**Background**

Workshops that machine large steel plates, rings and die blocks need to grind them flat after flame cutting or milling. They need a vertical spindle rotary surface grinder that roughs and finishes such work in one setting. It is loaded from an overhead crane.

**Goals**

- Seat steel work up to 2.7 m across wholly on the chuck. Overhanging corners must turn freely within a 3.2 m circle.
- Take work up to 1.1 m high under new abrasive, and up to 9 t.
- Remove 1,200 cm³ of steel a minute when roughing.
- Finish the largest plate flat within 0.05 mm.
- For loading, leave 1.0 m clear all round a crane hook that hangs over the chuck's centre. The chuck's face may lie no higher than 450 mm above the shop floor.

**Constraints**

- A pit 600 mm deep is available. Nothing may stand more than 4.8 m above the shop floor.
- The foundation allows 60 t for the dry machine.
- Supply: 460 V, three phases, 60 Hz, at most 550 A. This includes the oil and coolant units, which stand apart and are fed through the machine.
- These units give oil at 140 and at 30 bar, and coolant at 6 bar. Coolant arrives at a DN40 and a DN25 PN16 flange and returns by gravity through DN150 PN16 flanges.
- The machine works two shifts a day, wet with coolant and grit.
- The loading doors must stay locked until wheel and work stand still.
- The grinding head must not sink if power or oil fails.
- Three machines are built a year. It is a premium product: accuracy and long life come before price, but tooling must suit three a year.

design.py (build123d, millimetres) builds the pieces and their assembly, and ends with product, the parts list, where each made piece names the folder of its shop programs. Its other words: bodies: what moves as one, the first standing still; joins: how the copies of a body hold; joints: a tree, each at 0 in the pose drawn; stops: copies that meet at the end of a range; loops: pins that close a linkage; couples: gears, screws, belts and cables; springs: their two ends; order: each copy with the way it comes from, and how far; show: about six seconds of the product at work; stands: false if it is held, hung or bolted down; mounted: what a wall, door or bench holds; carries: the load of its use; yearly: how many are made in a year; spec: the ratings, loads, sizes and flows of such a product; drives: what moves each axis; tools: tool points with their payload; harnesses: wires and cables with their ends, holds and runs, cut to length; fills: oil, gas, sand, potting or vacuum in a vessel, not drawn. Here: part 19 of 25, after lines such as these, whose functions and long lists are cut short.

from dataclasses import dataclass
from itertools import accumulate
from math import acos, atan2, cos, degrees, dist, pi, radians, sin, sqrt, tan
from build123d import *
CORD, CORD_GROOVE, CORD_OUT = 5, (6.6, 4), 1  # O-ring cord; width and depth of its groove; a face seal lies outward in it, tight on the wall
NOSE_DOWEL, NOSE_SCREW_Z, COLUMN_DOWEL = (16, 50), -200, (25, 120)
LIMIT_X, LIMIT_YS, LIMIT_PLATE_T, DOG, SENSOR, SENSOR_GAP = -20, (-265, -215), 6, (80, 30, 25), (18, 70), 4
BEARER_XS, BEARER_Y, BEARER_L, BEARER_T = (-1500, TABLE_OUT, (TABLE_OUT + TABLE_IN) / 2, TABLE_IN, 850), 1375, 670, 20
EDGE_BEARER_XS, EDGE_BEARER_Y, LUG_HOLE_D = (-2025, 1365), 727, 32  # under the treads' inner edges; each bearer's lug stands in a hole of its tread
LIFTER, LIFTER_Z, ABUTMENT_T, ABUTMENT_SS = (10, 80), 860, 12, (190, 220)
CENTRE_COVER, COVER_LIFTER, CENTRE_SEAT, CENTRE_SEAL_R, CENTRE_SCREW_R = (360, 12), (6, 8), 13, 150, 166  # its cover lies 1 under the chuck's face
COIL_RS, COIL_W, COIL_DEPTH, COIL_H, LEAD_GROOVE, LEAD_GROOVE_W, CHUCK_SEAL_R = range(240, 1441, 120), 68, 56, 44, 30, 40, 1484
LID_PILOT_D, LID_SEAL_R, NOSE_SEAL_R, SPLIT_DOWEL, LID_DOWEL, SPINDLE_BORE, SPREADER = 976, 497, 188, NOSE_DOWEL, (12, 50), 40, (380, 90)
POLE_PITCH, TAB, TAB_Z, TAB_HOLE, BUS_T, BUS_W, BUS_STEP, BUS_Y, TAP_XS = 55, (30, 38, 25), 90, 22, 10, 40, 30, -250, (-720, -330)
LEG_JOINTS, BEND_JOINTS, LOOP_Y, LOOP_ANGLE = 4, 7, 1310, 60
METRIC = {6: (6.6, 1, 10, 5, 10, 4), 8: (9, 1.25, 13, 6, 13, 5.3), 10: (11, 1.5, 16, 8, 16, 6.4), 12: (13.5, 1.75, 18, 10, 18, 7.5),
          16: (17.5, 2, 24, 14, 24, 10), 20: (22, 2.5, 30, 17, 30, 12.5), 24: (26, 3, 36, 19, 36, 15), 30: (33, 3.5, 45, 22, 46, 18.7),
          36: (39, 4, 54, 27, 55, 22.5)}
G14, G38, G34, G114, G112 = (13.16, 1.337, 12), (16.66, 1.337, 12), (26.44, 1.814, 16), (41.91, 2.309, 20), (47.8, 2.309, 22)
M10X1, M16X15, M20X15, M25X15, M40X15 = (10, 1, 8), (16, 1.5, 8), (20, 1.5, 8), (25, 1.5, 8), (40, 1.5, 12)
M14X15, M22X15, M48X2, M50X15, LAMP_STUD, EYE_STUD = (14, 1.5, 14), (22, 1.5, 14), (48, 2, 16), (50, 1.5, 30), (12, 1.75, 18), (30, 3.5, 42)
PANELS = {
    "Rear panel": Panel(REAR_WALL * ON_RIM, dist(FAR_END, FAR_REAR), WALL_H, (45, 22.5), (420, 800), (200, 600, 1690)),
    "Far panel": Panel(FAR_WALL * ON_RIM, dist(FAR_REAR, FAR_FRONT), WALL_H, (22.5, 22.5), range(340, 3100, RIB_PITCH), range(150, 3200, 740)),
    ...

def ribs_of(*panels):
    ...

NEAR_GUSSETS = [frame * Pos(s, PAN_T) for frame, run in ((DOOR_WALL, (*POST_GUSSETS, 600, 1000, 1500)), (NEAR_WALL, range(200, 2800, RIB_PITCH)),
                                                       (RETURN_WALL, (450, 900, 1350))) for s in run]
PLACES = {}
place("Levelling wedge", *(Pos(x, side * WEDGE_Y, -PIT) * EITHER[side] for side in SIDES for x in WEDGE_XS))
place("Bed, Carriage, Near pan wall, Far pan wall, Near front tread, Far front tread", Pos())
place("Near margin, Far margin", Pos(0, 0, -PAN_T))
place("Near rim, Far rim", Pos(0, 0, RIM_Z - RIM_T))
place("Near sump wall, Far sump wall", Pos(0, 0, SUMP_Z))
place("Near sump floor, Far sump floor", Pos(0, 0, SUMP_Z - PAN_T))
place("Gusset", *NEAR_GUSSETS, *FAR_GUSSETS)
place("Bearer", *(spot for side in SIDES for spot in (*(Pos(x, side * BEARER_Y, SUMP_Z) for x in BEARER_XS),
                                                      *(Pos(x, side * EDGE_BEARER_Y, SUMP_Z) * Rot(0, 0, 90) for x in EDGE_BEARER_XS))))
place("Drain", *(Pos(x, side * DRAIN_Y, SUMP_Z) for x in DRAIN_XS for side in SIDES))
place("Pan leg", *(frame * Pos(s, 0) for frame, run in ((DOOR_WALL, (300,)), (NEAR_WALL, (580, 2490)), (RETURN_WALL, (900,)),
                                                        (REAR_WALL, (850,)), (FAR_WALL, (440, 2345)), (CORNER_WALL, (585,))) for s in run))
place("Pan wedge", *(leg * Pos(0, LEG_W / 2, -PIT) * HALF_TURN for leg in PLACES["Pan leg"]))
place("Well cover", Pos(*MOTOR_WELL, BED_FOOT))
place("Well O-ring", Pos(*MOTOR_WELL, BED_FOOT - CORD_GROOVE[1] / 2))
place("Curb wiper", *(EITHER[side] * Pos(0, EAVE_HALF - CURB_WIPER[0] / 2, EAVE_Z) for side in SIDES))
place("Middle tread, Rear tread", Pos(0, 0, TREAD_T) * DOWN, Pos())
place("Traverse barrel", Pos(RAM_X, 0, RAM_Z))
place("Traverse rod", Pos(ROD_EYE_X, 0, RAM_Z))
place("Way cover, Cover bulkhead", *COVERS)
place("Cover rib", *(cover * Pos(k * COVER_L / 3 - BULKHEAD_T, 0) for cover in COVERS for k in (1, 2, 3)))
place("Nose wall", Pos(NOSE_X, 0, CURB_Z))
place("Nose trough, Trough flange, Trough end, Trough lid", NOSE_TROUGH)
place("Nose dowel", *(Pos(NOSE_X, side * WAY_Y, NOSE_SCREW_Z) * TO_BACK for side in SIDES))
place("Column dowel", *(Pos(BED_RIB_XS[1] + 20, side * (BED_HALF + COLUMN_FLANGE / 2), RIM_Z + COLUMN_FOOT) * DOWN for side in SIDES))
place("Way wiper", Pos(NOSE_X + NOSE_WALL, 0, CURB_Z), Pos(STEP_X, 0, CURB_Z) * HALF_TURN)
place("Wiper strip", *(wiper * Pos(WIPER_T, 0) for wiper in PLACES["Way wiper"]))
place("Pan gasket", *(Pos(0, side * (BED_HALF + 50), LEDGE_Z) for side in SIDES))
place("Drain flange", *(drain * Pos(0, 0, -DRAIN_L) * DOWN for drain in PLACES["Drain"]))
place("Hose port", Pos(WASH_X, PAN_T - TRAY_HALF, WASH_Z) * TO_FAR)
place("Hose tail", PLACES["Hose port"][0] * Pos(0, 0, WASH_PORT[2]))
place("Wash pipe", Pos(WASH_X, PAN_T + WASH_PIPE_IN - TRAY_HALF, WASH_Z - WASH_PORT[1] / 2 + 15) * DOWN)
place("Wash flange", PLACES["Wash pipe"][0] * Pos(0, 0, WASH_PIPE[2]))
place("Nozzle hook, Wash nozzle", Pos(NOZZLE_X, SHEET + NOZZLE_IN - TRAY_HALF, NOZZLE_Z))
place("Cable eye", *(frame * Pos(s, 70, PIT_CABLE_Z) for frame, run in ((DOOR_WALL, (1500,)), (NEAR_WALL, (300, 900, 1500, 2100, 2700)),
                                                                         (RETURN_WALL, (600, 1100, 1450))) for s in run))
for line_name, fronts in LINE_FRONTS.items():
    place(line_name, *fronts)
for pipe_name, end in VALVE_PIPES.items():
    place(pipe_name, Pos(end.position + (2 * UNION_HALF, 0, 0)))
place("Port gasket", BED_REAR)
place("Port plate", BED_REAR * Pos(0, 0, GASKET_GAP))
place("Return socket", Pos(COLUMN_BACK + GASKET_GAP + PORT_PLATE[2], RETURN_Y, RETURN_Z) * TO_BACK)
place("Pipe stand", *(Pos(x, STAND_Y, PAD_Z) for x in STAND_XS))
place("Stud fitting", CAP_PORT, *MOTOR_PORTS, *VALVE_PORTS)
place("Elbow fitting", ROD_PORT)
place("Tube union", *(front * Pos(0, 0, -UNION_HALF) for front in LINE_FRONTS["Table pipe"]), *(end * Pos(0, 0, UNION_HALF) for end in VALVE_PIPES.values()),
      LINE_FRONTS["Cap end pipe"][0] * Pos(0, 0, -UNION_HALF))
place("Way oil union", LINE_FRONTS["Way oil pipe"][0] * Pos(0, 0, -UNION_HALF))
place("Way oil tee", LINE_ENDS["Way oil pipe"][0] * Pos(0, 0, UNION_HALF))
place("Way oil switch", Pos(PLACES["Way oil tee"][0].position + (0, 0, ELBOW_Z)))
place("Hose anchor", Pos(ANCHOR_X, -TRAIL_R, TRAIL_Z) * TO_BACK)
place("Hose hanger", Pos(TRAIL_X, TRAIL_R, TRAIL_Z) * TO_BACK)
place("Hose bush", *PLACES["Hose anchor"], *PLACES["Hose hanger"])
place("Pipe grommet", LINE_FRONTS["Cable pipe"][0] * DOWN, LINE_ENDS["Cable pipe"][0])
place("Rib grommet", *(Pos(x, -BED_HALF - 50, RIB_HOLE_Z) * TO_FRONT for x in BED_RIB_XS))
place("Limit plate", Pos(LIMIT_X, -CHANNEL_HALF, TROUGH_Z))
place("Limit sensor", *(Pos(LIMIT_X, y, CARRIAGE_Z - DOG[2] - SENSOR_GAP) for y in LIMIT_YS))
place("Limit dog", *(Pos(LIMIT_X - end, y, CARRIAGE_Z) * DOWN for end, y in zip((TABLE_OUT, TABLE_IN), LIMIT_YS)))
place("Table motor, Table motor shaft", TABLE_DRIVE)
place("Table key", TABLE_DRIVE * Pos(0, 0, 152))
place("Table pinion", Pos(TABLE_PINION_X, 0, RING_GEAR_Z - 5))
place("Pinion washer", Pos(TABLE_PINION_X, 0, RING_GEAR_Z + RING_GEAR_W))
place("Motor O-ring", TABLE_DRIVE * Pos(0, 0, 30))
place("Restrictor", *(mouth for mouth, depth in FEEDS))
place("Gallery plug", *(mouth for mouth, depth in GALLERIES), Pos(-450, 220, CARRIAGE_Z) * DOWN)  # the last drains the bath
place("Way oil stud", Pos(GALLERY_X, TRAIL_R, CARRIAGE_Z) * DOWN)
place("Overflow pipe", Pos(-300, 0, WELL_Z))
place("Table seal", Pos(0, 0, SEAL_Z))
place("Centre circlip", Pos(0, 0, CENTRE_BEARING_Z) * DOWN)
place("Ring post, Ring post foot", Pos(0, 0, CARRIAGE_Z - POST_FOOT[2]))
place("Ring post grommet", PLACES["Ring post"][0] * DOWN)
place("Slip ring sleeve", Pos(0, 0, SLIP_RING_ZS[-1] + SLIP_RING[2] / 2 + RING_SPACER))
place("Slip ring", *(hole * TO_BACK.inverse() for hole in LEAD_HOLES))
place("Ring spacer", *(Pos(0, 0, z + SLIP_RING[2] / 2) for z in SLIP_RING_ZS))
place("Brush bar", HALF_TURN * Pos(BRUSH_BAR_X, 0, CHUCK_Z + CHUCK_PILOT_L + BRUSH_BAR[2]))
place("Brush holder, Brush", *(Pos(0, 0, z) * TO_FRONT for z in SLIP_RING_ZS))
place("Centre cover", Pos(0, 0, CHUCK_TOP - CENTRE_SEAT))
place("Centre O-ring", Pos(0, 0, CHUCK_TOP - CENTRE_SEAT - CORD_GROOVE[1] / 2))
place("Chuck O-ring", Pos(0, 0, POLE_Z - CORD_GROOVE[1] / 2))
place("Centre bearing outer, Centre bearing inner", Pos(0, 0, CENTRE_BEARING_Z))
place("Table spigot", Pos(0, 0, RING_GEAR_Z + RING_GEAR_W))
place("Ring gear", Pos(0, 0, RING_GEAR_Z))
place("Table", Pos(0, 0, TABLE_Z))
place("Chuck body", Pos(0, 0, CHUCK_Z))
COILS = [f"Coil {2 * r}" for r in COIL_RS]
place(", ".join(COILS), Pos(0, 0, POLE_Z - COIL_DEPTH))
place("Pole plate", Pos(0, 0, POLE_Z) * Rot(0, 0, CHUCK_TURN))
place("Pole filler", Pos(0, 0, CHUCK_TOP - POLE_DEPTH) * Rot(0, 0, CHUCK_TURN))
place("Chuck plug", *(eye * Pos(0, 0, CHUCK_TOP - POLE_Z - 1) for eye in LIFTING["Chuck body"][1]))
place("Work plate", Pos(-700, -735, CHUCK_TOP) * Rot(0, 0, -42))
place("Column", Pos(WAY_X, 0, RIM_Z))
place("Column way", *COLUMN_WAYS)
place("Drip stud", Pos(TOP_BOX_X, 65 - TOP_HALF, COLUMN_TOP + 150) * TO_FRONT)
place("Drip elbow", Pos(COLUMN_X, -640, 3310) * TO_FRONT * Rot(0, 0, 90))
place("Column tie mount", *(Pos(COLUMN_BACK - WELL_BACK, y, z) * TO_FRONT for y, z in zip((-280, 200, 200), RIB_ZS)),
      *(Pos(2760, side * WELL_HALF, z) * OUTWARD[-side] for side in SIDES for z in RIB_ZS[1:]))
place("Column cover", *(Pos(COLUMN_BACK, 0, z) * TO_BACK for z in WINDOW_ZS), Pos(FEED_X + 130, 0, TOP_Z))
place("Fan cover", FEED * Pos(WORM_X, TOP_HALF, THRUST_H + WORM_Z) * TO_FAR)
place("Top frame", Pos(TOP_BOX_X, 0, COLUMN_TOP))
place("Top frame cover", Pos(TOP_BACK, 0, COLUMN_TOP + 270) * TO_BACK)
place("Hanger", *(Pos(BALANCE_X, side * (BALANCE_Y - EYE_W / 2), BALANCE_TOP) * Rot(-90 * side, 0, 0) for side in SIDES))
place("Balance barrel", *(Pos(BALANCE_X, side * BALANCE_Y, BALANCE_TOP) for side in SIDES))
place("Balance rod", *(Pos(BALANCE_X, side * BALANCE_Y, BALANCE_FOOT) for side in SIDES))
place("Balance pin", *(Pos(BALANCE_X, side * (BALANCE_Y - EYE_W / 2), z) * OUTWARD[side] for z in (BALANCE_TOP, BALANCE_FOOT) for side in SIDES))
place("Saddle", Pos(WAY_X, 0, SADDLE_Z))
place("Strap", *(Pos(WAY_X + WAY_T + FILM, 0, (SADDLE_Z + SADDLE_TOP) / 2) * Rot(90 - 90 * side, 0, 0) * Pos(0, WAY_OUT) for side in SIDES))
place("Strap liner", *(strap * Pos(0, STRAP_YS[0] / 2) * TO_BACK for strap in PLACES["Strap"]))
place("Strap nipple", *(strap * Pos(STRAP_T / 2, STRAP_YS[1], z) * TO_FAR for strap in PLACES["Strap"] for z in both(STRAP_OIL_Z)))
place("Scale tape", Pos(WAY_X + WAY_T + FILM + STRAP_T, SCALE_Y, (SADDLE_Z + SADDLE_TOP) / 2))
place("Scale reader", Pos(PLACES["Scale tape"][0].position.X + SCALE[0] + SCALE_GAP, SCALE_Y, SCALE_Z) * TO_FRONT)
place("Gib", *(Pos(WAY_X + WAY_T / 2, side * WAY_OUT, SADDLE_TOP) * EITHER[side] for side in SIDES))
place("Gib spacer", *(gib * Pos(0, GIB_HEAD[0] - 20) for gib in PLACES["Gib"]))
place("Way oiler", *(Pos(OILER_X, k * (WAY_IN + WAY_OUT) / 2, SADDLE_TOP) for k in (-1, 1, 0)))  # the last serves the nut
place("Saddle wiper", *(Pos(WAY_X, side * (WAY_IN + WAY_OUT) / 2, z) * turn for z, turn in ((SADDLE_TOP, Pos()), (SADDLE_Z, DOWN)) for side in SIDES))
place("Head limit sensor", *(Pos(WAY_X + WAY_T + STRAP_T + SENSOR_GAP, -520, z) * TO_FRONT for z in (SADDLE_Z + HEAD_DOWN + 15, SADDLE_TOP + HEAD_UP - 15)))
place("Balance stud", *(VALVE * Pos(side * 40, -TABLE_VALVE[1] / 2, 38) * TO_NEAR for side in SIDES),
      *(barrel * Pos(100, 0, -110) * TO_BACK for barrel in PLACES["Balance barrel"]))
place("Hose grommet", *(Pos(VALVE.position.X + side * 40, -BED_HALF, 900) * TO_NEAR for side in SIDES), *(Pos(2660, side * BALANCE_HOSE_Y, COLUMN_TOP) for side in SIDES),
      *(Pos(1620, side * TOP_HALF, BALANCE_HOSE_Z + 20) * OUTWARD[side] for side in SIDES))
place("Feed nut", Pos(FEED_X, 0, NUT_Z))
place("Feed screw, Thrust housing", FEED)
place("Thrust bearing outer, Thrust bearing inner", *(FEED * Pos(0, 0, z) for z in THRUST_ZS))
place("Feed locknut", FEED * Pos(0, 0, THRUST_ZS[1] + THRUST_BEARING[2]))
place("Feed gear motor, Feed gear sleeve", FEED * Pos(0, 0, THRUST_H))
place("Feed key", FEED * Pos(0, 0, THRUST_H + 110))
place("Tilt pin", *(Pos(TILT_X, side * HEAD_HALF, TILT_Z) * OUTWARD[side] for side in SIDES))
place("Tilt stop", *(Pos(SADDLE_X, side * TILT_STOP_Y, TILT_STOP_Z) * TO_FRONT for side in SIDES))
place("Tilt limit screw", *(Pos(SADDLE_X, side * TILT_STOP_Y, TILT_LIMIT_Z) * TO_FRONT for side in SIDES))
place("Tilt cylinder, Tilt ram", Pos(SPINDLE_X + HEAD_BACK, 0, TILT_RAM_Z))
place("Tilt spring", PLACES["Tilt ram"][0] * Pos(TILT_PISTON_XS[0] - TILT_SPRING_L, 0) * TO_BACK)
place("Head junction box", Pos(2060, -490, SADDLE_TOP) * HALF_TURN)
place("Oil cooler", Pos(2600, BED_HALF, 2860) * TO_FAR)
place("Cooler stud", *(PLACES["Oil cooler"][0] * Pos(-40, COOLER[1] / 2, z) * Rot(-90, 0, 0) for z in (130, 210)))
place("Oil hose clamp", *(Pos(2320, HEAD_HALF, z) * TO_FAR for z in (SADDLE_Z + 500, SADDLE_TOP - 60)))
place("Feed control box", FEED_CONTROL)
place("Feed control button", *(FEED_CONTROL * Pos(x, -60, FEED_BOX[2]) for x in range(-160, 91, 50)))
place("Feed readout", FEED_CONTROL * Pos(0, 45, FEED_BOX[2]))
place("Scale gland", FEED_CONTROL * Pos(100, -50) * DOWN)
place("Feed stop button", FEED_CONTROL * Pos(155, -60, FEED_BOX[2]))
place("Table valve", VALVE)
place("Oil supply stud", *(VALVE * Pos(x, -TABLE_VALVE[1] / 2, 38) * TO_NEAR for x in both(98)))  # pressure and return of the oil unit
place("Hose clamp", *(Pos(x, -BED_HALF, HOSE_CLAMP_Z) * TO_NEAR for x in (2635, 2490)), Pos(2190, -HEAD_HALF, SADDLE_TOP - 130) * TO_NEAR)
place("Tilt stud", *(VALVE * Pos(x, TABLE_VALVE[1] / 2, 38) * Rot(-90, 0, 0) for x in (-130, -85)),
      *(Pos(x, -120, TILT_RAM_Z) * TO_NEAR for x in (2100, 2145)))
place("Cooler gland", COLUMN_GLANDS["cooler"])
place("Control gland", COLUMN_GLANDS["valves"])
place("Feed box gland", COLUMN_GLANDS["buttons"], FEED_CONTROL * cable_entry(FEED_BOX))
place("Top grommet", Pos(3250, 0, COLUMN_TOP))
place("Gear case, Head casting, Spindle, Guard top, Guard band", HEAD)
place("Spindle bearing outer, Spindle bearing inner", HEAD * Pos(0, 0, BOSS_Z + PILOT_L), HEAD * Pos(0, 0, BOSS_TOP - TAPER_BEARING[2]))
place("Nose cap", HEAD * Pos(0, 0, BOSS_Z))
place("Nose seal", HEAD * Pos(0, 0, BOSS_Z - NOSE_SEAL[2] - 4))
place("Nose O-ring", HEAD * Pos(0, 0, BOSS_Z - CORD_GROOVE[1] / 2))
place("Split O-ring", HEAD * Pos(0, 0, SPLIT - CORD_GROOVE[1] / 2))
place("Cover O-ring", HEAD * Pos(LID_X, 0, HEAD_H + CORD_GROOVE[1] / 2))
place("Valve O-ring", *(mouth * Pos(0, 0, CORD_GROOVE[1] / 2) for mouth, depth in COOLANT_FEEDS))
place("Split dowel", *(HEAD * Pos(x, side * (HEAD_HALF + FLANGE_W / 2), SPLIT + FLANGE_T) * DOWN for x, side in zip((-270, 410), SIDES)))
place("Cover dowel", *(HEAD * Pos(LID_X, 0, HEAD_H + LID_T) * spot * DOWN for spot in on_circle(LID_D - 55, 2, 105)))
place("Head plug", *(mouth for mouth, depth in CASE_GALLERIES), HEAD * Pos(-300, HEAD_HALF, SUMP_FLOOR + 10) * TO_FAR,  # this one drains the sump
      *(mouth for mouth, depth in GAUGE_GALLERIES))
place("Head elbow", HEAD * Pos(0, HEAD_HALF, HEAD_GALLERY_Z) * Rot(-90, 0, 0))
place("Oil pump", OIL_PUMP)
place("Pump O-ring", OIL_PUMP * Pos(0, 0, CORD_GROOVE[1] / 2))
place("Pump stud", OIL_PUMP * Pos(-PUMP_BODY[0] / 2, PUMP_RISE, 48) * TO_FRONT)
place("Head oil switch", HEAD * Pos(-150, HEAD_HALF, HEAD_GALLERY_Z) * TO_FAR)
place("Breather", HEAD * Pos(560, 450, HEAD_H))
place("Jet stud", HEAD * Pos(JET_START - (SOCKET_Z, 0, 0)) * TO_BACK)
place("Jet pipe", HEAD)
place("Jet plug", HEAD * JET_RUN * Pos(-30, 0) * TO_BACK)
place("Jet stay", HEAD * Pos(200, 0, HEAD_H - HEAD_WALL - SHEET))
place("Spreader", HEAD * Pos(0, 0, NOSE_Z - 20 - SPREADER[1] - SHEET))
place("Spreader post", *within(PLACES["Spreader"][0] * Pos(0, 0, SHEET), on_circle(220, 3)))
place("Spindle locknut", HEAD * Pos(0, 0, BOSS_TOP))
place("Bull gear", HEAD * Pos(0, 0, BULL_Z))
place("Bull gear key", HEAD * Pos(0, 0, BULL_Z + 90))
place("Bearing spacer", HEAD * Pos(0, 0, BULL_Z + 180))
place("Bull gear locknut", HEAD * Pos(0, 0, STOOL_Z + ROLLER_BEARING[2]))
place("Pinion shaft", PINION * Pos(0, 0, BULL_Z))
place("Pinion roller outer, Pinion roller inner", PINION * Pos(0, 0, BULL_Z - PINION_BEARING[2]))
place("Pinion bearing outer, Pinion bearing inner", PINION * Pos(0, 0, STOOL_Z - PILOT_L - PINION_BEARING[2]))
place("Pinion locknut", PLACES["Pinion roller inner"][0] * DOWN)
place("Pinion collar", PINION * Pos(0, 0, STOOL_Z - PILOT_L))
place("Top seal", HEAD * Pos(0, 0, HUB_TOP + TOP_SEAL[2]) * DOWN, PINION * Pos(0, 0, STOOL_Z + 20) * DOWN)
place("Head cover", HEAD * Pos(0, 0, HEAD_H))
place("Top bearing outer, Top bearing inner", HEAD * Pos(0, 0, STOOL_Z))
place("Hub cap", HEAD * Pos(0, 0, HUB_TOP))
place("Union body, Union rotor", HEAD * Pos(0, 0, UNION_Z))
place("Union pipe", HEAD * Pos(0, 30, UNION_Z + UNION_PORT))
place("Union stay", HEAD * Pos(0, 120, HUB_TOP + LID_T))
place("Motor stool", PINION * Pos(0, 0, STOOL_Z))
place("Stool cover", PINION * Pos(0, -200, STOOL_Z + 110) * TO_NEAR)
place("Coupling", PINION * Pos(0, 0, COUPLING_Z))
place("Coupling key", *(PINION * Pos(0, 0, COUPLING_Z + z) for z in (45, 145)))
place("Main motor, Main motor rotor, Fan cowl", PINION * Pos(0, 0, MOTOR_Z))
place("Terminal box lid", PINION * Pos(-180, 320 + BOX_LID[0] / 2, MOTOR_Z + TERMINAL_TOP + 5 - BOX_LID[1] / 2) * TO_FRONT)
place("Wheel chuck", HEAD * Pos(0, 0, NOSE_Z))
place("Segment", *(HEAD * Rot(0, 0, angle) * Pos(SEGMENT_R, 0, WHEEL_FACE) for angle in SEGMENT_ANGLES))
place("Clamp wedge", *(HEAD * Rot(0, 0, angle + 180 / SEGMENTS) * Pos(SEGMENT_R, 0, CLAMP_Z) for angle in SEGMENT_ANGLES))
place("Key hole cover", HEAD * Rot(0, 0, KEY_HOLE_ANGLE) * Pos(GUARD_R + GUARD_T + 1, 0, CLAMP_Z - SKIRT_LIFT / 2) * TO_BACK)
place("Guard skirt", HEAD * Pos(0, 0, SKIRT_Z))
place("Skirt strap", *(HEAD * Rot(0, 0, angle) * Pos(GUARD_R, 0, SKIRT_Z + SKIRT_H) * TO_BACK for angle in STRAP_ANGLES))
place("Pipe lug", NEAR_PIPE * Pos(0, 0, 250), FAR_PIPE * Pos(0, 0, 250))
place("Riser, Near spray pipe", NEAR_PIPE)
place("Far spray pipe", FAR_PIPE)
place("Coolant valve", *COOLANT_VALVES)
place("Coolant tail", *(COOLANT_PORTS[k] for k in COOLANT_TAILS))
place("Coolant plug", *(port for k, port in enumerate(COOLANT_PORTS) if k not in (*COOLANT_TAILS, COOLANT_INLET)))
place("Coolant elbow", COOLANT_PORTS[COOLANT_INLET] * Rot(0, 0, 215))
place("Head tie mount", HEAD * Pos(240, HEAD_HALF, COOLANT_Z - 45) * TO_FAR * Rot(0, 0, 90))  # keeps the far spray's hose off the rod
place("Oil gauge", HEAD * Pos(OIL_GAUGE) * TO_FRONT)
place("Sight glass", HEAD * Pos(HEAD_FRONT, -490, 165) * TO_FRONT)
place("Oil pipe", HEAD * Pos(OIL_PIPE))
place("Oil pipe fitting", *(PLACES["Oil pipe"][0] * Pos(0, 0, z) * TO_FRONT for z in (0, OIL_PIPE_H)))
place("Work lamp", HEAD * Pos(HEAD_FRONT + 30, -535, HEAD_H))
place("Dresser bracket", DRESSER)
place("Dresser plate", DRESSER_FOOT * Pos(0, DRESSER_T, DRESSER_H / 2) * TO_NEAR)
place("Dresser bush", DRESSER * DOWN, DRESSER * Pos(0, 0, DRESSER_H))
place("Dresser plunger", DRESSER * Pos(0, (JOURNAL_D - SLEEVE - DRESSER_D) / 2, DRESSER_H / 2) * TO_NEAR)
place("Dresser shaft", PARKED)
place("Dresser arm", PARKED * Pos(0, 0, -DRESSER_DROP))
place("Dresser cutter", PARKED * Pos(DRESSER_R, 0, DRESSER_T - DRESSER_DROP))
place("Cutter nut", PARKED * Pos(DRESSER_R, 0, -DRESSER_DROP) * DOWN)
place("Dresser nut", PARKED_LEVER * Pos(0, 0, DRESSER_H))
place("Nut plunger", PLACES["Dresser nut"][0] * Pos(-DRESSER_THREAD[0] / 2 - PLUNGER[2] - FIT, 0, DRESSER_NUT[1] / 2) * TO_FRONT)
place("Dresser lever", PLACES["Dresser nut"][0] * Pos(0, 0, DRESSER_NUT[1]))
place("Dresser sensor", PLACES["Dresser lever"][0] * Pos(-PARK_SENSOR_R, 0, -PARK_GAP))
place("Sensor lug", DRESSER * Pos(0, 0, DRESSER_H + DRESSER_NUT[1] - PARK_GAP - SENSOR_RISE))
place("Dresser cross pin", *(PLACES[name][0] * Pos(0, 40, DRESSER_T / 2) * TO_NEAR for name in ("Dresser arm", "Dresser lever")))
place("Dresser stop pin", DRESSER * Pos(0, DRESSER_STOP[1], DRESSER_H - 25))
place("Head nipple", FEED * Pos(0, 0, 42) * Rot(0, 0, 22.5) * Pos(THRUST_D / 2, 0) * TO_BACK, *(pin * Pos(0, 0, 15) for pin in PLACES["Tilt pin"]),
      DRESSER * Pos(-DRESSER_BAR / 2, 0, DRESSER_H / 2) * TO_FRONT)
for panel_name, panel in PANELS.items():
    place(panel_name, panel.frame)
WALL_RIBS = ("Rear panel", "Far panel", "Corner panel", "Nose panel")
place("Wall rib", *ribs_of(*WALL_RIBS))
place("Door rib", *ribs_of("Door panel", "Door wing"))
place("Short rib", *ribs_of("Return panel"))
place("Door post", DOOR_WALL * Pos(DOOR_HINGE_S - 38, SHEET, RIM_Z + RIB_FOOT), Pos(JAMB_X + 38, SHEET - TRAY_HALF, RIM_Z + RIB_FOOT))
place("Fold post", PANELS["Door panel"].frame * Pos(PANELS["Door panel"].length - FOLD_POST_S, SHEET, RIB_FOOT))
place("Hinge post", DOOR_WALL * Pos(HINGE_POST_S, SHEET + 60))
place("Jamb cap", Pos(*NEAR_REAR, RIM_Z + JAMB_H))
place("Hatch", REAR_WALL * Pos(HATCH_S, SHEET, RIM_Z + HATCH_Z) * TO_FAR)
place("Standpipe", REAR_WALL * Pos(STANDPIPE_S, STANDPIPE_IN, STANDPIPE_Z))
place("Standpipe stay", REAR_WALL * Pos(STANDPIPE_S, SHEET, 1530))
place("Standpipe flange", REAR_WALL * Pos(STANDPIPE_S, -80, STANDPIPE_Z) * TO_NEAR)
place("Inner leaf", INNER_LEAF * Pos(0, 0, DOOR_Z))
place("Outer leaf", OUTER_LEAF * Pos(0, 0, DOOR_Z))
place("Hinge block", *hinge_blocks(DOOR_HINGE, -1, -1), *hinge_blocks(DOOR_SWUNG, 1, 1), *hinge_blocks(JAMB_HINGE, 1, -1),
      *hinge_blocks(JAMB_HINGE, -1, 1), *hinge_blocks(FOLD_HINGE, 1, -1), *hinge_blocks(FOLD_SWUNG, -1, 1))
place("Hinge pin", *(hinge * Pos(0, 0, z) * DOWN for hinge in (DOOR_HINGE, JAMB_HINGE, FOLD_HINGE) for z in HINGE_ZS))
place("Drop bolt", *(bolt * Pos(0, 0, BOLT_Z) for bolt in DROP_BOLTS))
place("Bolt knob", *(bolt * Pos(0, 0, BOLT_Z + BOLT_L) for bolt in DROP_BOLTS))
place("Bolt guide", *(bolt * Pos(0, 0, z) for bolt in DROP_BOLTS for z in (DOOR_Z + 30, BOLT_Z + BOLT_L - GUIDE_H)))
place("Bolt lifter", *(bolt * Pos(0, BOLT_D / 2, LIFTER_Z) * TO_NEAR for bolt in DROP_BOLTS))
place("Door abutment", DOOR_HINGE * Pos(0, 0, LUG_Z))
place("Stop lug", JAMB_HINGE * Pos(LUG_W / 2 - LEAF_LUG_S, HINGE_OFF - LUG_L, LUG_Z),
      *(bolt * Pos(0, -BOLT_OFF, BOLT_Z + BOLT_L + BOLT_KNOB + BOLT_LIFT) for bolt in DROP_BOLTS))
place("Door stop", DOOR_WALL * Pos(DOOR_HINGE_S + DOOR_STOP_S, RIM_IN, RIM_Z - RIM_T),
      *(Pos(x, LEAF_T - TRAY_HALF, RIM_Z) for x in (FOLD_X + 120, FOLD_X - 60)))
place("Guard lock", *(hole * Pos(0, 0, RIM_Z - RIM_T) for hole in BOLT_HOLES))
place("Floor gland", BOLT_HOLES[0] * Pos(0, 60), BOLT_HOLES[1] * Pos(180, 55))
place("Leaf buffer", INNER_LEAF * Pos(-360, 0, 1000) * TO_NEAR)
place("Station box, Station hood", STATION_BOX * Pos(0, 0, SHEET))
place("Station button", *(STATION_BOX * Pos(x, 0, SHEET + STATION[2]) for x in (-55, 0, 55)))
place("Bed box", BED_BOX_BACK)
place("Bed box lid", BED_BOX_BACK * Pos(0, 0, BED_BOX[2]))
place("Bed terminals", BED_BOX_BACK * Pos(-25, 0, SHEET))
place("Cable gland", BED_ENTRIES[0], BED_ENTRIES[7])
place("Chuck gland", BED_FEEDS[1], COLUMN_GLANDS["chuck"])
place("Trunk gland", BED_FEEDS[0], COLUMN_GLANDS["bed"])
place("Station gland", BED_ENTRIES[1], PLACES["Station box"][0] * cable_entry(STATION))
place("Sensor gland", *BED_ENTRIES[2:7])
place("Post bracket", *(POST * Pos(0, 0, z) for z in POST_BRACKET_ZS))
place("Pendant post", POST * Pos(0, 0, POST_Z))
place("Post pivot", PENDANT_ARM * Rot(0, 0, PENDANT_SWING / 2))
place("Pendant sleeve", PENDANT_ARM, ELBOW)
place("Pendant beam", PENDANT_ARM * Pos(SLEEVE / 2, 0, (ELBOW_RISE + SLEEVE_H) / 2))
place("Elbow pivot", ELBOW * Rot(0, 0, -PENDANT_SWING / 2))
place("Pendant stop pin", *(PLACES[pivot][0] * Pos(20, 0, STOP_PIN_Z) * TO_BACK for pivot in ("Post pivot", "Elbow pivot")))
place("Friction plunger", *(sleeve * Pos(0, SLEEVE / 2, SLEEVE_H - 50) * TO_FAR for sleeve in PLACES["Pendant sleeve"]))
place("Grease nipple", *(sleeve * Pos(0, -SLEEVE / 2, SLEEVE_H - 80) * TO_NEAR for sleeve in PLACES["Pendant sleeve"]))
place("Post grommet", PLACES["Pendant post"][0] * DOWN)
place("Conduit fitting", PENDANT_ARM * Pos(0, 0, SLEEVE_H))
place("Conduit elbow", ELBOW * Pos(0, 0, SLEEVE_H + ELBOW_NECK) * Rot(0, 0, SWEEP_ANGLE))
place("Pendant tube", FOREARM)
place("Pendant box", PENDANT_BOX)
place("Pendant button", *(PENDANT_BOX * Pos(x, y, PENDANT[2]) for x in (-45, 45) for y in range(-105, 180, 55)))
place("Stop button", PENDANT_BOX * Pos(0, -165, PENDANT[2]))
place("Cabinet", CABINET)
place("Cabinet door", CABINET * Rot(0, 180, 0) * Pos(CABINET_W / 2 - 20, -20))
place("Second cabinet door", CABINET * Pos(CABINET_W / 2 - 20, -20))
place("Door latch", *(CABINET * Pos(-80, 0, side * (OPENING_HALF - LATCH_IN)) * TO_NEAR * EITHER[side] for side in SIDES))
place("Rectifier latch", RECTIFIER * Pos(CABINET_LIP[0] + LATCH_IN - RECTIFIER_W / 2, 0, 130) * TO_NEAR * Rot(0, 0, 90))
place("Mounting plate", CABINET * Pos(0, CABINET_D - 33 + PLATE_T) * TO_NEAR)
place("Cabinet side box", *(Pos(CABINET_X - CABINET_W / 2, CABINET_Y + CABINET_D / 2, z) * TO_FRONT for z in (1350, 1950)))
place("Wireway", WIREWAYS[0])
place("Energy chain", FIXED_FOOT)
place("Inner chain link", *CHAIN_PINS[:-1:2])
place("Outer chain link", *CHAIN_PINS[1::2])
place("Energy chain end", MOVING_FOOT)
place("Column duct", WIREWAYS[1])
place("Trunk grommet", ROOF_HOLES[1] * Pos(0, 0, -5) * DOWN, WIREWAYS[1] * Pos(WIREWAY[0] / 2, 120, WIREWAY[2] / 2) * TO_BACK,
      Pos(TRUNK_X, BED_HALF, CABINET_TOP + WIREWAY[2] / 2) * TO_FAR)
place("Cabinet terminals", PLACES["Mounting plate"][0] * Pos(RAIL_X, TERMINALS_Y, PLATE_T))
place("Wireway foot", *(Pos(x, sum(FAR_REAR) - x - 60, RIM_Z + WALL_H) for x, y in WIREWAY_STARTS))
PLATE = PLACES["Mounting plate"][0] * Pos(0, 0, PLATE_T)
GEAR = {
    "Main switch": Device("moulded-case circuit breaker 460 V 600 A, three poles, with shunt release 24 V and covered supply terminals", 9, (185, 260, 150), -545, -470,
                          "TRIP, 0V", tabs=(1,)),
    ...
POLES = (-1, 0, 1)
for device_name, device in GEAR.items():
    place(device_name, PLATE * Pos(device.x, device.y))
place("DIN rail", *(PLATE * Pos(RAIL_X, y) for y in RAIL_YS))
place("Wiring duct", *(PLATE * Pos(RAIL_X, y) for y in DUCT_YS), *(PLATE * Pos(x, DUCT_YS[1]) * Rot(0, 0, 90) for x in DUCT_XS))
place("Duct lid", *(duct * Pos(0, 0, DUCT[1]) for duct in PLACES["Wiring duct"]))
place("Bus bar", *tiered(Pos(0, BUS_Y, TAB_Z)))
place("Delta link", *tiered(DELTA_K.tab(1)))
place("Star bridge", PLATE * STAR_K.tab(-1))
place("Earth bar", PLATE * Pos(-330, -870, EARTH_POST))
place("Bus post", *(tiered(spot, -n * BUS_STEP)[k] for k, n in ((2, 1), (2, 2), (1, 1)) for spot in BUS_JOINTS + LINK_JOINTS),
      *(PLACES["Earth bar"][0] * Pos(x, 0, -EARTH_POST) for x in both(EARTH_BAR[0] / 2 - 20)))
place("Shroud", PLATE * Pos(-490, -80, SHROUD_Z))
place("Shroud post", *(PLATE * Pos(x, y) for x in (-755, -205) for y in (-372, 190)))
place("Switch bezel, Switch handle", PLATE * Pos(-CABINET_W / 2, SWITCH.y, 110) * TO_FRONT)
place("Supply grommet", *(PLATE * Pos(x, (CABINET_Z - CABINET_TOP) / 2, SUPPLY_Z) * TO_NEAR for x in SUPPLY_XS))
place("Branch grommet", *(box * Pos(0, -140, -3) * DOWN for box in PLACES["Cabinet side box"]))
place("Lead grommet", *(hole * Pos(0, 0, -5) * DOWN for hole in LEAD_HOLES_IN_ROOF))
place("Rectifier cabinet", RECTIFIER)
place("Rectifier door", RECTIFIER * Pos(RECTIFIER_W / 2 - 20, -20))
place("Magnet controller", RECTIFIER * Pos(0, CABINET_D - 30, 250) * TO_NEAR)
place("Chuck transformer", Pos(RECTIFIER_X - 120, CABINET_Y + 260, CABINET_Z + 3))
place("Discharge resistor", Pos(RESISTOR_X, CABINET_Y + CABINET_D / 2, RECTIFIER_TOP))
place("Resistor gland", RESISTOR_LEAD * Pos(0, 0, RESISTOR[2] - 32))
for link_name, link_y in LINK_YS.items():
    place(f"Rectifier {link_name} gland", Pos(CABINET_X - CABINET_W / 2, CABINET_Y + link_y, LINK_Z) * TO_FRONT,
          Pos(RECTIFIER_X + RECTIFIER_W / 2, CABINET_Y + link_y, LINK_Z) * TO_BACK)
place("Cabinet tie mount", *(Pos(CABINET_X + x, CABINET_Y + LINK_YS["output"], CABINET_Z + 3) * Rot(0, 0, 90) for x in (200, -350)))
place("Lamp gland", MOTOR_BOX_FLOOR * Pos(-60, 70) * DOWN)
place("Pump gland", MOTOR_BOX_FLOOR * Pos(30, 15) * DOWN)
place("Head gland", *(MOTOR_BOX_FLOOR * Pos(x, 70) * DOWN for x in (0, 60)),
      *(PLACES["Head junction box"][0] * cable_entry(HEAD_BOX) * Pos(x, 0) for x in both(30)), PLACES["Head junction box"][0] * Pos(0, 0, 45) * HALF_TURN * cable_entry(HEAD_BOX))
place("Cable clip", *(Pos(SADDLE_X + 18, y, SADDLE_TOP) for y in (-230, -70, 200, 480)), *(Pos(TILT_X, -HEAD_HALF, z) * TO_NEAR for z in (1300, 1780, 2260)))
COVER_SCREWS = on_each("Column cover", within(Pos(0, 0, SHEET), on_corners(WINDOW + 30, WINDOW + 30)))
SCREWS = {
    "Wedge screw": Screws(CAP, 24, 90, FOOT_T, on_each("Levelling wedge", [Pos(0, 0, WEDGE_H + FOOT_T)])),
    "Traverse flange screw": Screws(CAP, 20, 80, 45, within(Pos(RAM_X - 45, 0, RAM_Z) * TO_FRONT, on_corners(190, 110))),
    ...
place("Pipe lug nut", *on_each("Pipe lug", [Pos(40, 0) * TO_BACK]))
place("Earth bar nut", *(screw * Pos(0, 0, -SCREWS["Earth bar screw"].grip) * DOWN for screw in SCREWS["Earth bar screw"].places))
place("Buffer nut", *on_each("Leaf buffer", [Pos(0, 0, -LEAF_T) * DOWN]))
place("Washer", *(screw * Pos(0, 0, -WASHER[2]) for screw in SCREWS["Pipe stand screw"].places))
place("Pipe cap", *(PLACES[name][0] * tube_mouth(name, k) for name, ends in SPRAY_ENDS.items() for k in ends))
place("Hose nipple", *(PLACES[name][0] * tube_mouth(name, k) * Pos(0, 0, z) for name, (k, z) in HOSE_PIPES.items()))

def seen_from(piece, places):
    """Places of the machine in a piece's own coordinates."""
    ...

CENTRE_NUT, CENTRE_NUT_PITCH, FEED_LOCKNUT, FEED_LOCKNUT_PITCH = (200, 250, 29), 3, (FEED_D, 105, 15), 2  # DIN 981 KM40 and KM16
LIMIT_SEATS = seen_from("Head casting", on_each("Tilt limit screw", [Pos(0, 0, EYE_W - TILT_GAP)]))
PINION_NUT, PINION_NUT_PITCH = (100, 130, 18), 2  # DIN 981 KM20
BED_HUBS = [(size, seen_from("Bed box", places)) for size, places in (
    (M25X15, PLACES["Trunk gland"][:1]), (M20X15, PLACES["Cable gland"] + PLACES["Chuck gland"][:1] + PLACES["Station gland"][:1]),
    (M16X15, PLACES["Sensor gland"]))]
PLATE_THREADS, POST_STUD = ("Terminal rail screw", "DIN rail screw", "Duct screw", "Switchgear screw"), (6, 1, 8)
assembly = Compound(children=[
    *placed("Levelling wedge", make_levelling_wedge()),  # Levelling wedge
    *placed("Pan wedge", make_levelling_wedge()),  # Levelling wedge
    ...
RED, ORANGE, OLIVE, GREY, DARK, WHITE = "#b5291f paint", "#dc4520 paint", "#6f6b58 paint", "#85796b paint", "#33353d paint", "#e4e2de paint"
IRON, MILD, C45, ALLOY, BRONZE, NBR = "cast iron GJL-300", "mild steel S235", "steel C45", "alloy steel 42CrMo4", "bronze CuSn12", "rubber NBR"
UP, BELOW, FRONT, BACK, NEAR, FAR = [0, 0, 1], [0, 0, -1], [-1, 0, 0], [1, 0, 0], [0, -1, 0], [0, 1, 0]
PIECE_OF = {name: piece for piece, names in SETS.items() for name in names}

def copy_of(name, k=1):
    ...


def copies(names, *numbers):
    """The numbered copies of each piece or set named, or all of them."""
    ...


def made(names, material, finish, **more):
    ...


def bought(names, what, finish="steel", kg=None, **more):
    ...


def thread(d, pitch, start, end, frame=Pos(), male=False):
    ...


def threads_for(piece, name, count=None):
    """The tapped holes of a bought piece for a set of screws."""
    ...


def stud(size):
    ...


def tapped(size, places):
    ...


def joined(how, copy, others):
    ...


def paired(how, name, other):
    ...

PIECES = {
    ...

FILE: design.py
    **bought("Hose clamp", "hose clamp DIN 3015-1, 30", "black plastic", material="PP"),
    **bought("Small stud fitting", "stud fitting ISO 8434-1 10L, G1/4", "zinc steel", threads=stud(G14)),
    **bought("Work plate", "steel plate 1050 x 400 x 35", prop=True),
    **bought("Drain flange", "plate flange EN 1092-1 DN150 PN16", DARK),
    **bought("Standpipe flange", "plate flange EN 1092-1 DN40 PN16", OLIVE),
    **bought("Wash flange", "plate flange EN 1092-1 DN25 PN16", DARK),
    **bought("Hose tail", "hose tail 25, G3/4", "brass", material="brass", threads=stud(G34)),
    **bought("Wash nozzle", "wash-down nozzle with lever, 1 in", GREY, 0.9),
    **bought("Return socket", "weld socket G1 1/2", RED, threads=[thread(*G112[:2], 2 * G112[2] + 4, 0)]),
    **bought("Stud fitting", "stud fitting ISO 8434-1 20S, G3/4", "zinc steel", threads=stud(G34)),
    **bought("Elbow fitting", "elbow fitting ISO 8434-1 20S, G3/4", "zinc steel", threads=stud(G34)),
    **bought("Tube union", "tube union ISO 8434-1 20S", "zinc steel"),
    **bought("Way oil union", "tube union ISO 8434-1 12L", "zinc steel"),
    **bought("Way oil tee", "gauge tee ISO 8434-1 12L, G1/4", "zinc steel", threads=tapped(G14, seen_from("Way oil tee", PLACES["Way oil switch"]))),
    **bought("Way oil stud", "stud fitting ISO 8434-1 12L, G3/8", "zinc steel", threads=stud(G38)),
    **bought("Way oil switch", "electronic pressure switch 24 V, set from 0.5 to 25 bar, G1/4, M12 socket", kg=0.15, threads=stud(G14)),
    **bought("Restrictor", "screw-in capillary restrictor M10x1, bore 0.4", "brass", material="brass", threads=stud(M10X1)),
    **bought("Gallery plug", "screw plug DIN 906 R3/8", threads=stud(G38)),
    **bought("Overflow pipe", "pipe nipple R3/4 x 140", threads=stud(G34)),
    **bought("Hose bush", "split rubber bush 63 for four lines", "black rubber", material=NBR),
    **bought("Post grommet", "rubber grommet 86", "black rubber", material=NBR),
    **bought("Pipe grommet", "split rubber grommet 29 for three cables", "black rubber", material=NBR),
    **bought("Ring post grommet", "split rubber grommet 40", "black rubber", material=NBR),
    **bought("Rib grommet", "split rubber grommet 60", "black rubber", material=NBR),
    **bought("Conduit fitting", "conduit fitting M40x1.5", "zinc steel", threads=stud(M40X15)),
    **bought("Conduit elbow", "swept conduit elbow M40x1.5", RED, threads=stud(M40X15)),
    **bought("Shaft seal", "shaft seal DIN 3760 120 x 150 x 12", "black rubber", material=NBR),
    **bought("Motor O-ring", "O-ring 241 x 5", "black rubber", material=NBR),
    **bought("Chuck O-ring", f"O-ring {2 * CHUCK_SEAL_R - CORD} x 5, spliced from cord", "black rubber", material=NBR),
    **bought("Centre O-ring", f"O-ring {2 * (CENTRE_SEAL_R + CORD_OUT) - CORD} x 5", "black rubber", material=NBR),
    **bought("Centre circlip", "circlip DIN 471 200 x 4", "blackened steel", material="spring steel"),
    **bought("Bull gear locknut", "locknut KM40 with locking insert", threads=[thread(CENTRE_NUT[0], CENTRE_NUT_PITCH, 0, CENTRE_NUT[2])]),
    **bought("Feed locknut", "locknut KM16 with locking insert", threads=[thread(FEED_LOCKNUT[0], FEED_LOCKNUT_PITCH, 0, FEED_LOCKNUT[2])]),
    **bought("Brush holder", "cartridge brush holder with spring and metal-graphite brush 16, 35 A", "brass", material="brass"),
    **bought("Brush", "cartridge brush holder with spring and metal-graphite brush 16, 35 A", "#2b2b2e plastic", material="graphite"),
    **bought("Limit sensor, Head limit sensor", "inductive proximity sensor M18x1, 24 V", kg=0.08, threads=stud((SENSOR[0], 1, SENSOR[1]))),
    **bought("Guard lock", "guard lock for a 24 bolt, spring-locked, solenoid 24 V 7 W to release, two safety outputs, escape knob, IP67", DARK, 1.4),
    **bought("Sensor gland", "cable gland M16x1.5, IP68", "nickel", material="brass", threads=stud(M16X15)),
    **bought("Cable gland, Control gland, Chuck gland", "cable gland M20x1.5 for 10 to 14, IP68", "nickel", material="brass", threads=stud(M20X15)),
    **bought("Station gland", "cable gland M20x1.5 for 5 to 9, IP68", "nickel", material="brass", threads=stud(M20X15)),
    **bought("Friction plunger", "spring plunger M12 with acetal nose, 100 N", threads=[thread(12, 1.75, 10, -12, male=True)]),
    **bought("Grease nipple", "grease nipple DIN 71412 A M10x1", "zinc steel", threads=stud(M10X1)),
    **bought("Bed box", "terminal box 400 x 340 x 130 with 44 terminals on a rail", RED, 7,
             threads=threads_for("Bed box", "Bed lid screw") + [hub for size, places in BED_HUBS for hub in tapped(size, places)]),
    **bought("Bed terminals", "terminal box 400 x 340 x 130 with 44 terminals on a rail", "grey plastic", 0.6, material="PA6 V0"),
    **bought("Bed box lid", "gasketed lid 400 x 340", RED),
    **bought("Way oiler", "automatic oiler 250 ml, G1/4", "#d9d2b8 plastic", 0.35, material="PA6", threads=stud(G14)),
    **bought("Saddle wiper", "way wiper 146, NBR on a steel strip", "black rubber", material=NBR),
    **bought("Hose grommet", "split rubber grommet 30", "black rubber", material=NBR),
    **bought("Oil hose clamp", "hose clamp DIN 3015-1, 48", "black plastic", material="PP"),
    **bought("Nose seal", "shaft seal DIN 3760 280 x 320 x 20", "black rubber", material=NBR),
    **bought("Nose O-ring", "ORING 373x5", "black rubber", material=NBR),
    **bought("Cover O-ring", "ORING 991x5", "black rubber", material=NBR),
    **bought("Valve O-ring", "ORING 41x5", "black rubber", material=NBR),
    **bought("Split O-ring", "O-ring 1418 x 5, spliced from cord", "black rubber", material=NBR),
    **bought("Breather", "filler breather G3/4", "zinc steel", 0.15, threads=stud(G34)),
    **bought("Jet stud", "stud fitting ISO 8434-1 12L, M22x1.5", "zinc steel", threads=stud(M22X15)),
    **bought("Jet plug", "braze-in plug for tube 12 x 1.5"),
    **bought("Pinion locknut", "locknut KM20 with locking insert", threads=[thread(PINION_NUT[0], PINION_NUT_PITCH, 0, PINION_NUT[2])]),
    **bought("Coolant tail", "hose tail 40, G1 1/4", "brass", material="brass", threads=stud(G114)),
    **bought("Coolant elbow", "adjustable elbow hose tail 40, G1 1/4", "brass", material="brass", threads=stud(G114)),
    **bought("Coolant plug", "screw plug DIN 906 R1 1/4", "brass", material="brass", threads=stud(G114)),
    **bought("Dresser bush", "flanged bush ISO 4379 50 x 56 x 40", "bronze", material=BRONZE),
    "Cutter nut": {"bought": "ISO4032 M20"},
    "Cover dowel": {"bought": "ISO2338 {}x{}".format(*LID_DOWEL)},
    **made("Bus bar, Delta link, Star bridge, Earth bar, Bus post", "copper ETP", "tin"),
    **made("Shroud", "PC", "clear"),
    **{PIECE_OF.get(name, name): bought(name, device.what, "light grey plastic", device.kg, material="PA6-GF30 V0", threads=tapped(
        (10, METRIC[10][1], TAB[2]), seen_from(name, [PLATE * device.tab(side, pole) for side in device.tabs for pole in POLES])))[name] for name, device in GEAR.items()},
    **bought("DIN rail", "top-hat rail EN 60715 35 x 7.5", "zinc steel"),
    **bought("Wiring duct", "slotted wiring duct 60 x 80", "grey plastic", material="PVC"),
    **bought("Duct lid", "lid for wiring duct 60", "grey plastic", material="PVC"),
    **bought("Shroud post", "insulating stand-off M6 x 230", "black plastic", material="PA6-GF30 V0", threads=stud(POST_STUD) + threads_for("Shroud post", "Shroud screw", 1)),
    **bought("Switch bezel", "lockable rotary handle with shaft and detent", "yellow plastic", 0.15, threads=stud(M25X15)),
    **bought("Switch handle", "lockable rotary handle with shaft and detent", "red plastic", 0.45),
    **bought("Supply grommet", "rubber cable entry 75 for four conductors", "black rubber", material=NBR),
    **bought("Lead grommet", "rubber grommet 34", "black rubber", material=NBR),
    **bought("Cable clip", "cushioned P-clip 6", "zinc steel"),
    "Nose dowel": {"bought": "ISO2338 {}x{}".format(*NOSE_DOWEL)},
    "Column dowel": {"bought": "ISO2338 {}x{}".format(*COLUMN_DOWEL)},
    "Cross pin": {"bought": "ISO2338 {}x{}".format(*LIFTER)},
    "Nut": {"bought": "ISO4032 M10"},
    "Dresser stop pin": {"bought": "ISO2338 12x80"},
    "Pendant stop pin": {"bought": "ISO2338 16x30"},
    "Washer": {"bought": "ISO7089 M8"},
    **{screws.name: {"bought": "{} M{}x{}".format(*screws.size)} for screws in SCREWS.values()},
}

CHAIN_LINKS = [link for pair in zip(copies("Inner chain link"), copies("Outer chain link")) for link in pair]
ROLLING_PINS = [first + k for first, count in ((LEG_JOINTS, 3), (LEG_JOINTS + BEND_JOINTS - 1, 4)) for k in range(count)]
CHAIN_BODIES = {f"chain link {k + 1}": CHAIN_LINKS[k:last] for k, last in zip(ROLLING_PINS, [*ROLLING_PINS[1:], None])}

CABINET_DOORS = copies("Cabinet door, Second cabinet door")
LATCHES = {"lower latch": ("left cabinet door", "Cabinet door-1"), "upper latch": ("left cabinet door", "Cabinet door-1"), "rectifier latch": ("rectifier door", "Rectifier door-1")}
BODIES = {
    "frame": ["Bed-1"],
    "carriage": copies("Carriage, Traverse rod, Rod end screw, Way cover, Cover bulkhead, Cover rib, Way cover screw, Table motor, Table motor screw, "
                       "Centre bearing outer, Motor O-ring, Restrictor, Gallery plug, Way oil stud, Overflow pipe, Table seal, Ring post, Ring post foot, "
                       "Ring post screw, Ring post grommet, Slip ring sleeve, Slip ring, Ring spacer, Hose hanger, Hose hanger screw, Limit dog, Limit dog screw, "
                       "Curb wiper, Curb wiper screw") + ["Hose bush-2"] + copies("Stud fitting", 2, 3),
    "table": copies("Table, Table spigot, Spigot screw, Centre bearing inner, Ring gear, Ring gear screw, Chuck body, Chuck screw, Pole plate, "
                    "Pole plate screw, Chuck rim screw, Pole filler, Work plate, Centre circlip, Chuck plug, Chuck O-ring, Brush bar, Brush bar screw, Brush holder, "
                    "Brush, Centre cover, Centre cover screw, Centre O-ring, Chuck earth screw, " + ", ".join(COILS)),
    "table pinion": copies("Table motor shaft, Table key, Table pinion, Pinion washer, Pinion screw"),
    "saddle": copies("Saddle, Strap, Strap liner, Strap nipple, Scale tape, Strap screw, Gib, Gib screw, Feed nut, Feed nut screw, Tilt pin, Tilt pin screw, Tilt stop, Tilt limit screw, Tilt cylinder, "
                     "Tilt spring, Tilt cylinder screw, Head junction box, Junction box screw, Gib spacer, Way oiler, Saddle wiper, Saddle wiper screw, Oil hose clamp, "
                     "Oil hose clamp screw, Cable clip, Cable clip screw") + copies("Head gland", 3, 4, 5)
              + copies("Head nipple", 2, 3) + ["Hose clamp-3"] + copies("Hose clamp screw", 5, 6) + copies("Tilt stud", 3, 4),
    "feed screw": copies("Feed screw, Thrust bearing inner, Feed locknut, Feed key, Feed gear sleeve"),
    "head": copies("Head gland, Energy chain screw", 1, 2) + copies("Lamp gland, Pump gland") +
            copies("Head casting, Gear case, Split screw, Case back screw, Spindle bearing outer, Nose cap, Nose cap screw, Pinion roller outer, Pinion bearing outer, Head cover, "
                   "Head cover screw, Top bearing outer, Hub cap, Hub cap screw, Union body, Union pipe, Union stay, Union stay screw, Motor stool, Stool screw, "
                   "Stool cover, Stool cover screw, Main motor, Fan cowl, Terminal box lid, Terminal lid screw, Motor screw, Energy chain end, "
                   "Guard top, Guard band, Guard screw, Guard skirt, Skirt strap, Skirt screw, Pipe lug, Pipe lug screw, Pipe lug nut, Riser, "
                   "Near spray pipe, Far spray pipe, Coolant valve, Coolant valve screw, Oil gauge, Sight glass, Oil pipe, Oil pipe fitting, Work lamp, "
                   "Dresser bracket, Dresser screw, Dresser stop pin, Tilt ram, Tilt ram screw, Dresser plate, Dresser bush, Dresser plunger, "
                   "Nose seal, Top seal, Nose O-ring, Split O-ring, Cover O-ring, Valve O-ring, Split dowel, Cover dowel, Head plug, Head elbow, Head oil switch, "
                   "Breather, Jet stud, Jet pipe, Jet plug, Jet stay, Jet stay screw, Coolant tail, Coolant elbow, Coolant plug, Pipe cap, "
                   "Head tie mount, Head tie screw, Key hole cover, Key hole screw, Sensor lug, Dresser sensor, Oil pump, Pump O-ring, Pump stud, Pump screw")
            + copies("Balance pin", 3, 4) + copies("Head nipple", 4) + copies("Hose nipple", 2, 3, 4),
    "spindle": copies("Spindle, Spindle bearing inner, Spindle locknut, Bull gear, Bull gear key, Bull gear locknut, Top bearing inner, Union rotor, Wheel chuck, "
                      "Wheel chuck screw, Segment, Clamp wedge, Segment screw, Bearing spacer, Spreader, Spreader post, Spreader screw"),
    "pinion": copies("Pinion shaft, Pinion roller inner, Pinion bearing inner, Pinion locknut, Pinion collar, Coupling, Coupling key, Main motor rotor"),
    "dresser": copies("Dresser shaft, Dresser arm, Dresser cutter, Cutter nut, Cutter screw, Dresser lever, Dresser cross pin"), "dresser nut": copies("Dresser nut, Nut plunger"),
    "near barrel": ["Balance barrel-1", copy_of("Balance stud", 3)], "near rod": ["Balance rod-1"],
    "far barrel": ["Balance barrel-2", copy_of("Balance stud", 4)], "far rod": ["Balance rod-2"],
    **CHAIN_BODIES,
    "door": copies("Door panel, Door wing, Door rib, Fold post") + copies("Hinge block", 4, 5, 6) + copies("Hinge pin", 1, 2, 3)
            + copies("Bolt guide", 1, 2) + ["Stop lug-2"],
    "door bolt": copies("Drop bolt, Bolt knob, Bolt lifter", 1),
    "inner leaf": copies("Inner leaf, Leaf buffer, Buffer nut") + copies("Hinge block", *range(10, 16)) + copies("Hinge pin", 4, 5, 6),
    "outer leaf": ["Outer leaf-1", "Stop lug-3"] + copies("Hinge block", 16, 17, 18) + copies("Hinge pin", 7, 8, 9) + copies("Bolt guide", 3, 4),
    "leaf bolt": copies("Drop bolt, Bolt knob, Bolt lifter", 2),
    "pendant arm": copies("Pendant sleeve, Pendant beam, Friction plunger, Grease nipple"),
    "pendant": copies("Elbow pivot, Pendant tube, Pendant box, Pendant button, Stop button, Conduit elbow") + ["Pendant stop pin-2"],
    "left cabinet door": ["Cabinet door-1"], "right cabinet door": ["Second cabinet door-1"], "rectifier door": ["Rectifier door-1"], "switch handle": ["Switch handle-1"],
    **{name: [latch] for name, latch in zip(LATCHES, copies("Door latch, Rectifier latch"))},
}

BEARERS = len(BEARER_XS + EDGE_BEARER_XS)
PANS = {"Near": (1, range(1, len(NEAR_GUSSETS) + 1), range(1, BEARERS + 1), NEAR),
        "Far": (2, range(len(NEAR_GUSSETS) + 1, len(PLACES["Gusset"]) + 1), range(BEARERS + 1, 2 * BEARERS + 1), FAR)}
PAN_LEGS = {"Near": copies("Pan leg", 1, 2, 3, 4), "Far": copies("Pan leg", 5, 6, 7, 8)}
COVER_RIBS = {1: copies("Cover rib", 1, 2, 3), 2: copies("Cover rib", 4, 5, 6)}


def ribs_on(panel):
    """The rib copies that are welded to a panel."""
    name, family = ("Wall rib", WALL_RIBS) if panel in WALL_RIBS else ("Door rib", ("Door panel", "Door wing"))
    before = len(ribs_of(*family[:family.index(panel)]))
    return copies(name, *range(before + 1, before + len(PANELS[panel].ribs) + 1))


JOINS = [
    *(weld for pan, (k, gussets, bearers, side) in PANS.items() for weld in (
        *joined("weld", f"{pan} sump floor-1", [f"{pan} sump wall-1", *copies("Drain", k, k + 2), *copies("Bearer", *bearers), *PAN_LEGS[pan]]),
        *joined("weld", f"{pan} margin-1", [f"{pan} sump wall-1", f"{pan} pan wall-1", *PAN_LEGS[pan]]),
        *joined("weld", f"{pan} pan wall-1", [f"{pan} rim-1", *copies("Gusset", *gussets)]))),
    *(weld for k, ribs in COVER_RIBS.items() for weld in joined("weld", f"Way cover-{k}", [f"Cover bulkhead-{k}", *ribs])),
    *joined("weld", "Nose trough-1", copies("Trough flange, Trough end")), *paired("rests", "Trough lid", "Nose trough"),
    *paired("press", "Table pinion", "Table motor shaft"), *paired("press", "Centre bearing outer", "Carriage"), *paired("press", "Centre bearing inner", "Table spigot"),
    *joined("glue", "Chuck body-1", copies(", ".join(COILS))), *paired("glue", "Pole filler", "Pole plate"), *paired("rests", "Work plate", "Pole plate"),
    *joined("press", "Thrust housing-1", copies("Thrust bearing outer")), *joined("press", "Feed screw-1", copies("Thrust bearing inner, Feed gear sleeve")),
    *joined("press", "Saddle-1", copies("Tilt stop")),
    *joined("press", "Gear case-1", copies("Spindle bearing outer, Pinion roller outer")), *joined("crimp", "Oil pipe-1", copies("Oil pipe fitting")),
    *joined("press", "Head cover-1", copies("Top bearing outer, Pinion bearing outer")),
    *joined("press", "Spindle-1", copies("Spindle bearing inner, Top bearing inner")),
    *joined("press", "Pinion shaft-1", copies("Pinion roller inner, Pinion bearing inner, Pinion collar, Coupling")), *paired("press", "Main motor rotor", "Coupling"),
    *paired("weld", "Union pipe", "Union stay"), *paired("crimp", "Union pipe, Jet pipe", "Union body, Jet stud"),
    *paired("weld", "Jet pipe", "Jet stay"), *paired("braze", "Jet plug", "Jet pipe"), *paired("press", "Nose seal, Top seal", "Nose cap, Hub cap, Motor stool"),
    *joined("press", "Gear case-1", copies("Split dowel")), *joined("press", "Head casting-1", copies("Cover dowel")),
    *paired("press", "Split O-ring", "Gear case"), *joined("weld", "Spreader-1", copies("Spreader post")),
    *paired("weld", "Pipe cap, Dresser plate", "Near spray pipe, Near spray pipe, Far spray pipe, Dresser bracket"), *joined("press", "Dresser bracket-1", copies("Dresser bush")),
    *joined("press", "Column-1", copies("Hose grommet", 1, 2, 3, 4)), *joined("press", "Top frame-1", copies("Hose grommet", 5, 6)),
    *joined("weld", "Guard band-1", copies("Guard top, Pipe lug")), *joined("weld", "Guard skirt-1", copies("Skirt strap")), *paired("weld", "Near spray pipe", "Riser"),
    *joined("press", "Dresser shaft-1", copies("Dresser cross pin")), *paired("press", "Dresser stop pin", "Dresser bracket"),
    *(weld for panel in (*WALL_RIBS, "Door panel", "Door wing") for weld in joined("weld", f"{panel}-1", ribs_on(panel))),
    *joined("weld", "Hinge panel-1", ["Nose panel-1", "Door post-1", "Door abutment-1", *copies("Hinge block", 1, 2, 3)]),
    *joined("weld", "Door panel-1", ["Door wing-1", "Fold post-1", "Stop lug-2", *copies("Hinge block", 4, 5, 6), *copies("Bolt guide", 1, 2)]),
    *joined("weld", "Jamb panel-1", ["Return panel-1", "Jamb cap-1", "Door post-2", "Stop lug-1", *copies("Hinge block", 7, 8, 9)]),
    *joined("weld", "Return panel-1", copies("Short rib, Jamb cap")),
    *joined("weld", "Inner leaf-1", copies("Hinge block", *range(10, 16))),
    *joined("weld", "Outer leaf-1", ["Stop lug-3", *copies("Hinge block", 16, 17, 18), *copies("Bolt guide", 3, 4)]),
    *([pin, upper, "press"] for pin, upper in zip(copies("Hinge pin"), copies("Hinge block", 4, 5, 6, 10, 11, 12, 16, 17, 18))),
    *joined("weld", "Near rim-1", copies("Door stop, Hinge panel")),  # the panel's foot is welded all along: it carries the door
    *joined("weld", "Standpipe-1", ["Far pan wall-1", "Standpipe stay-1"]), *paired("weld", "Standpipe stay", "Rear panel"),
    *joined("weld", "Pendant post-1", copies("Post bracket, Post pivot")), *joined("weld", "Pendant beam-1", copies("Pendant sleeve")),
    *joined("weld", "Pendant tube-1", copies("Elbow pivot, Pendant box")),
    ["Pendant stop pin-1", "Post pivot-1", "press"], ["Pendant stop pin-2", "Elbow pivot-1", "press"],
    *joined("press", "Bed-1", copies("Nose dowel, Column dowel")),
    *paired("weld", "Drain flange", "Drain"), *paired("weld", "Standpipe flange", "Standpipe"), *joined("weld", "Near margin-1", copies("Cable eye, Wash pipe")),
    *joined("weld", "Wash pipe-1", copies("Hose port, Wash flange")), *paired("weld", "Nozzle hook", "Jamb panel"), *paired("rests", "Wash nozzle", "Nozzle hook"),
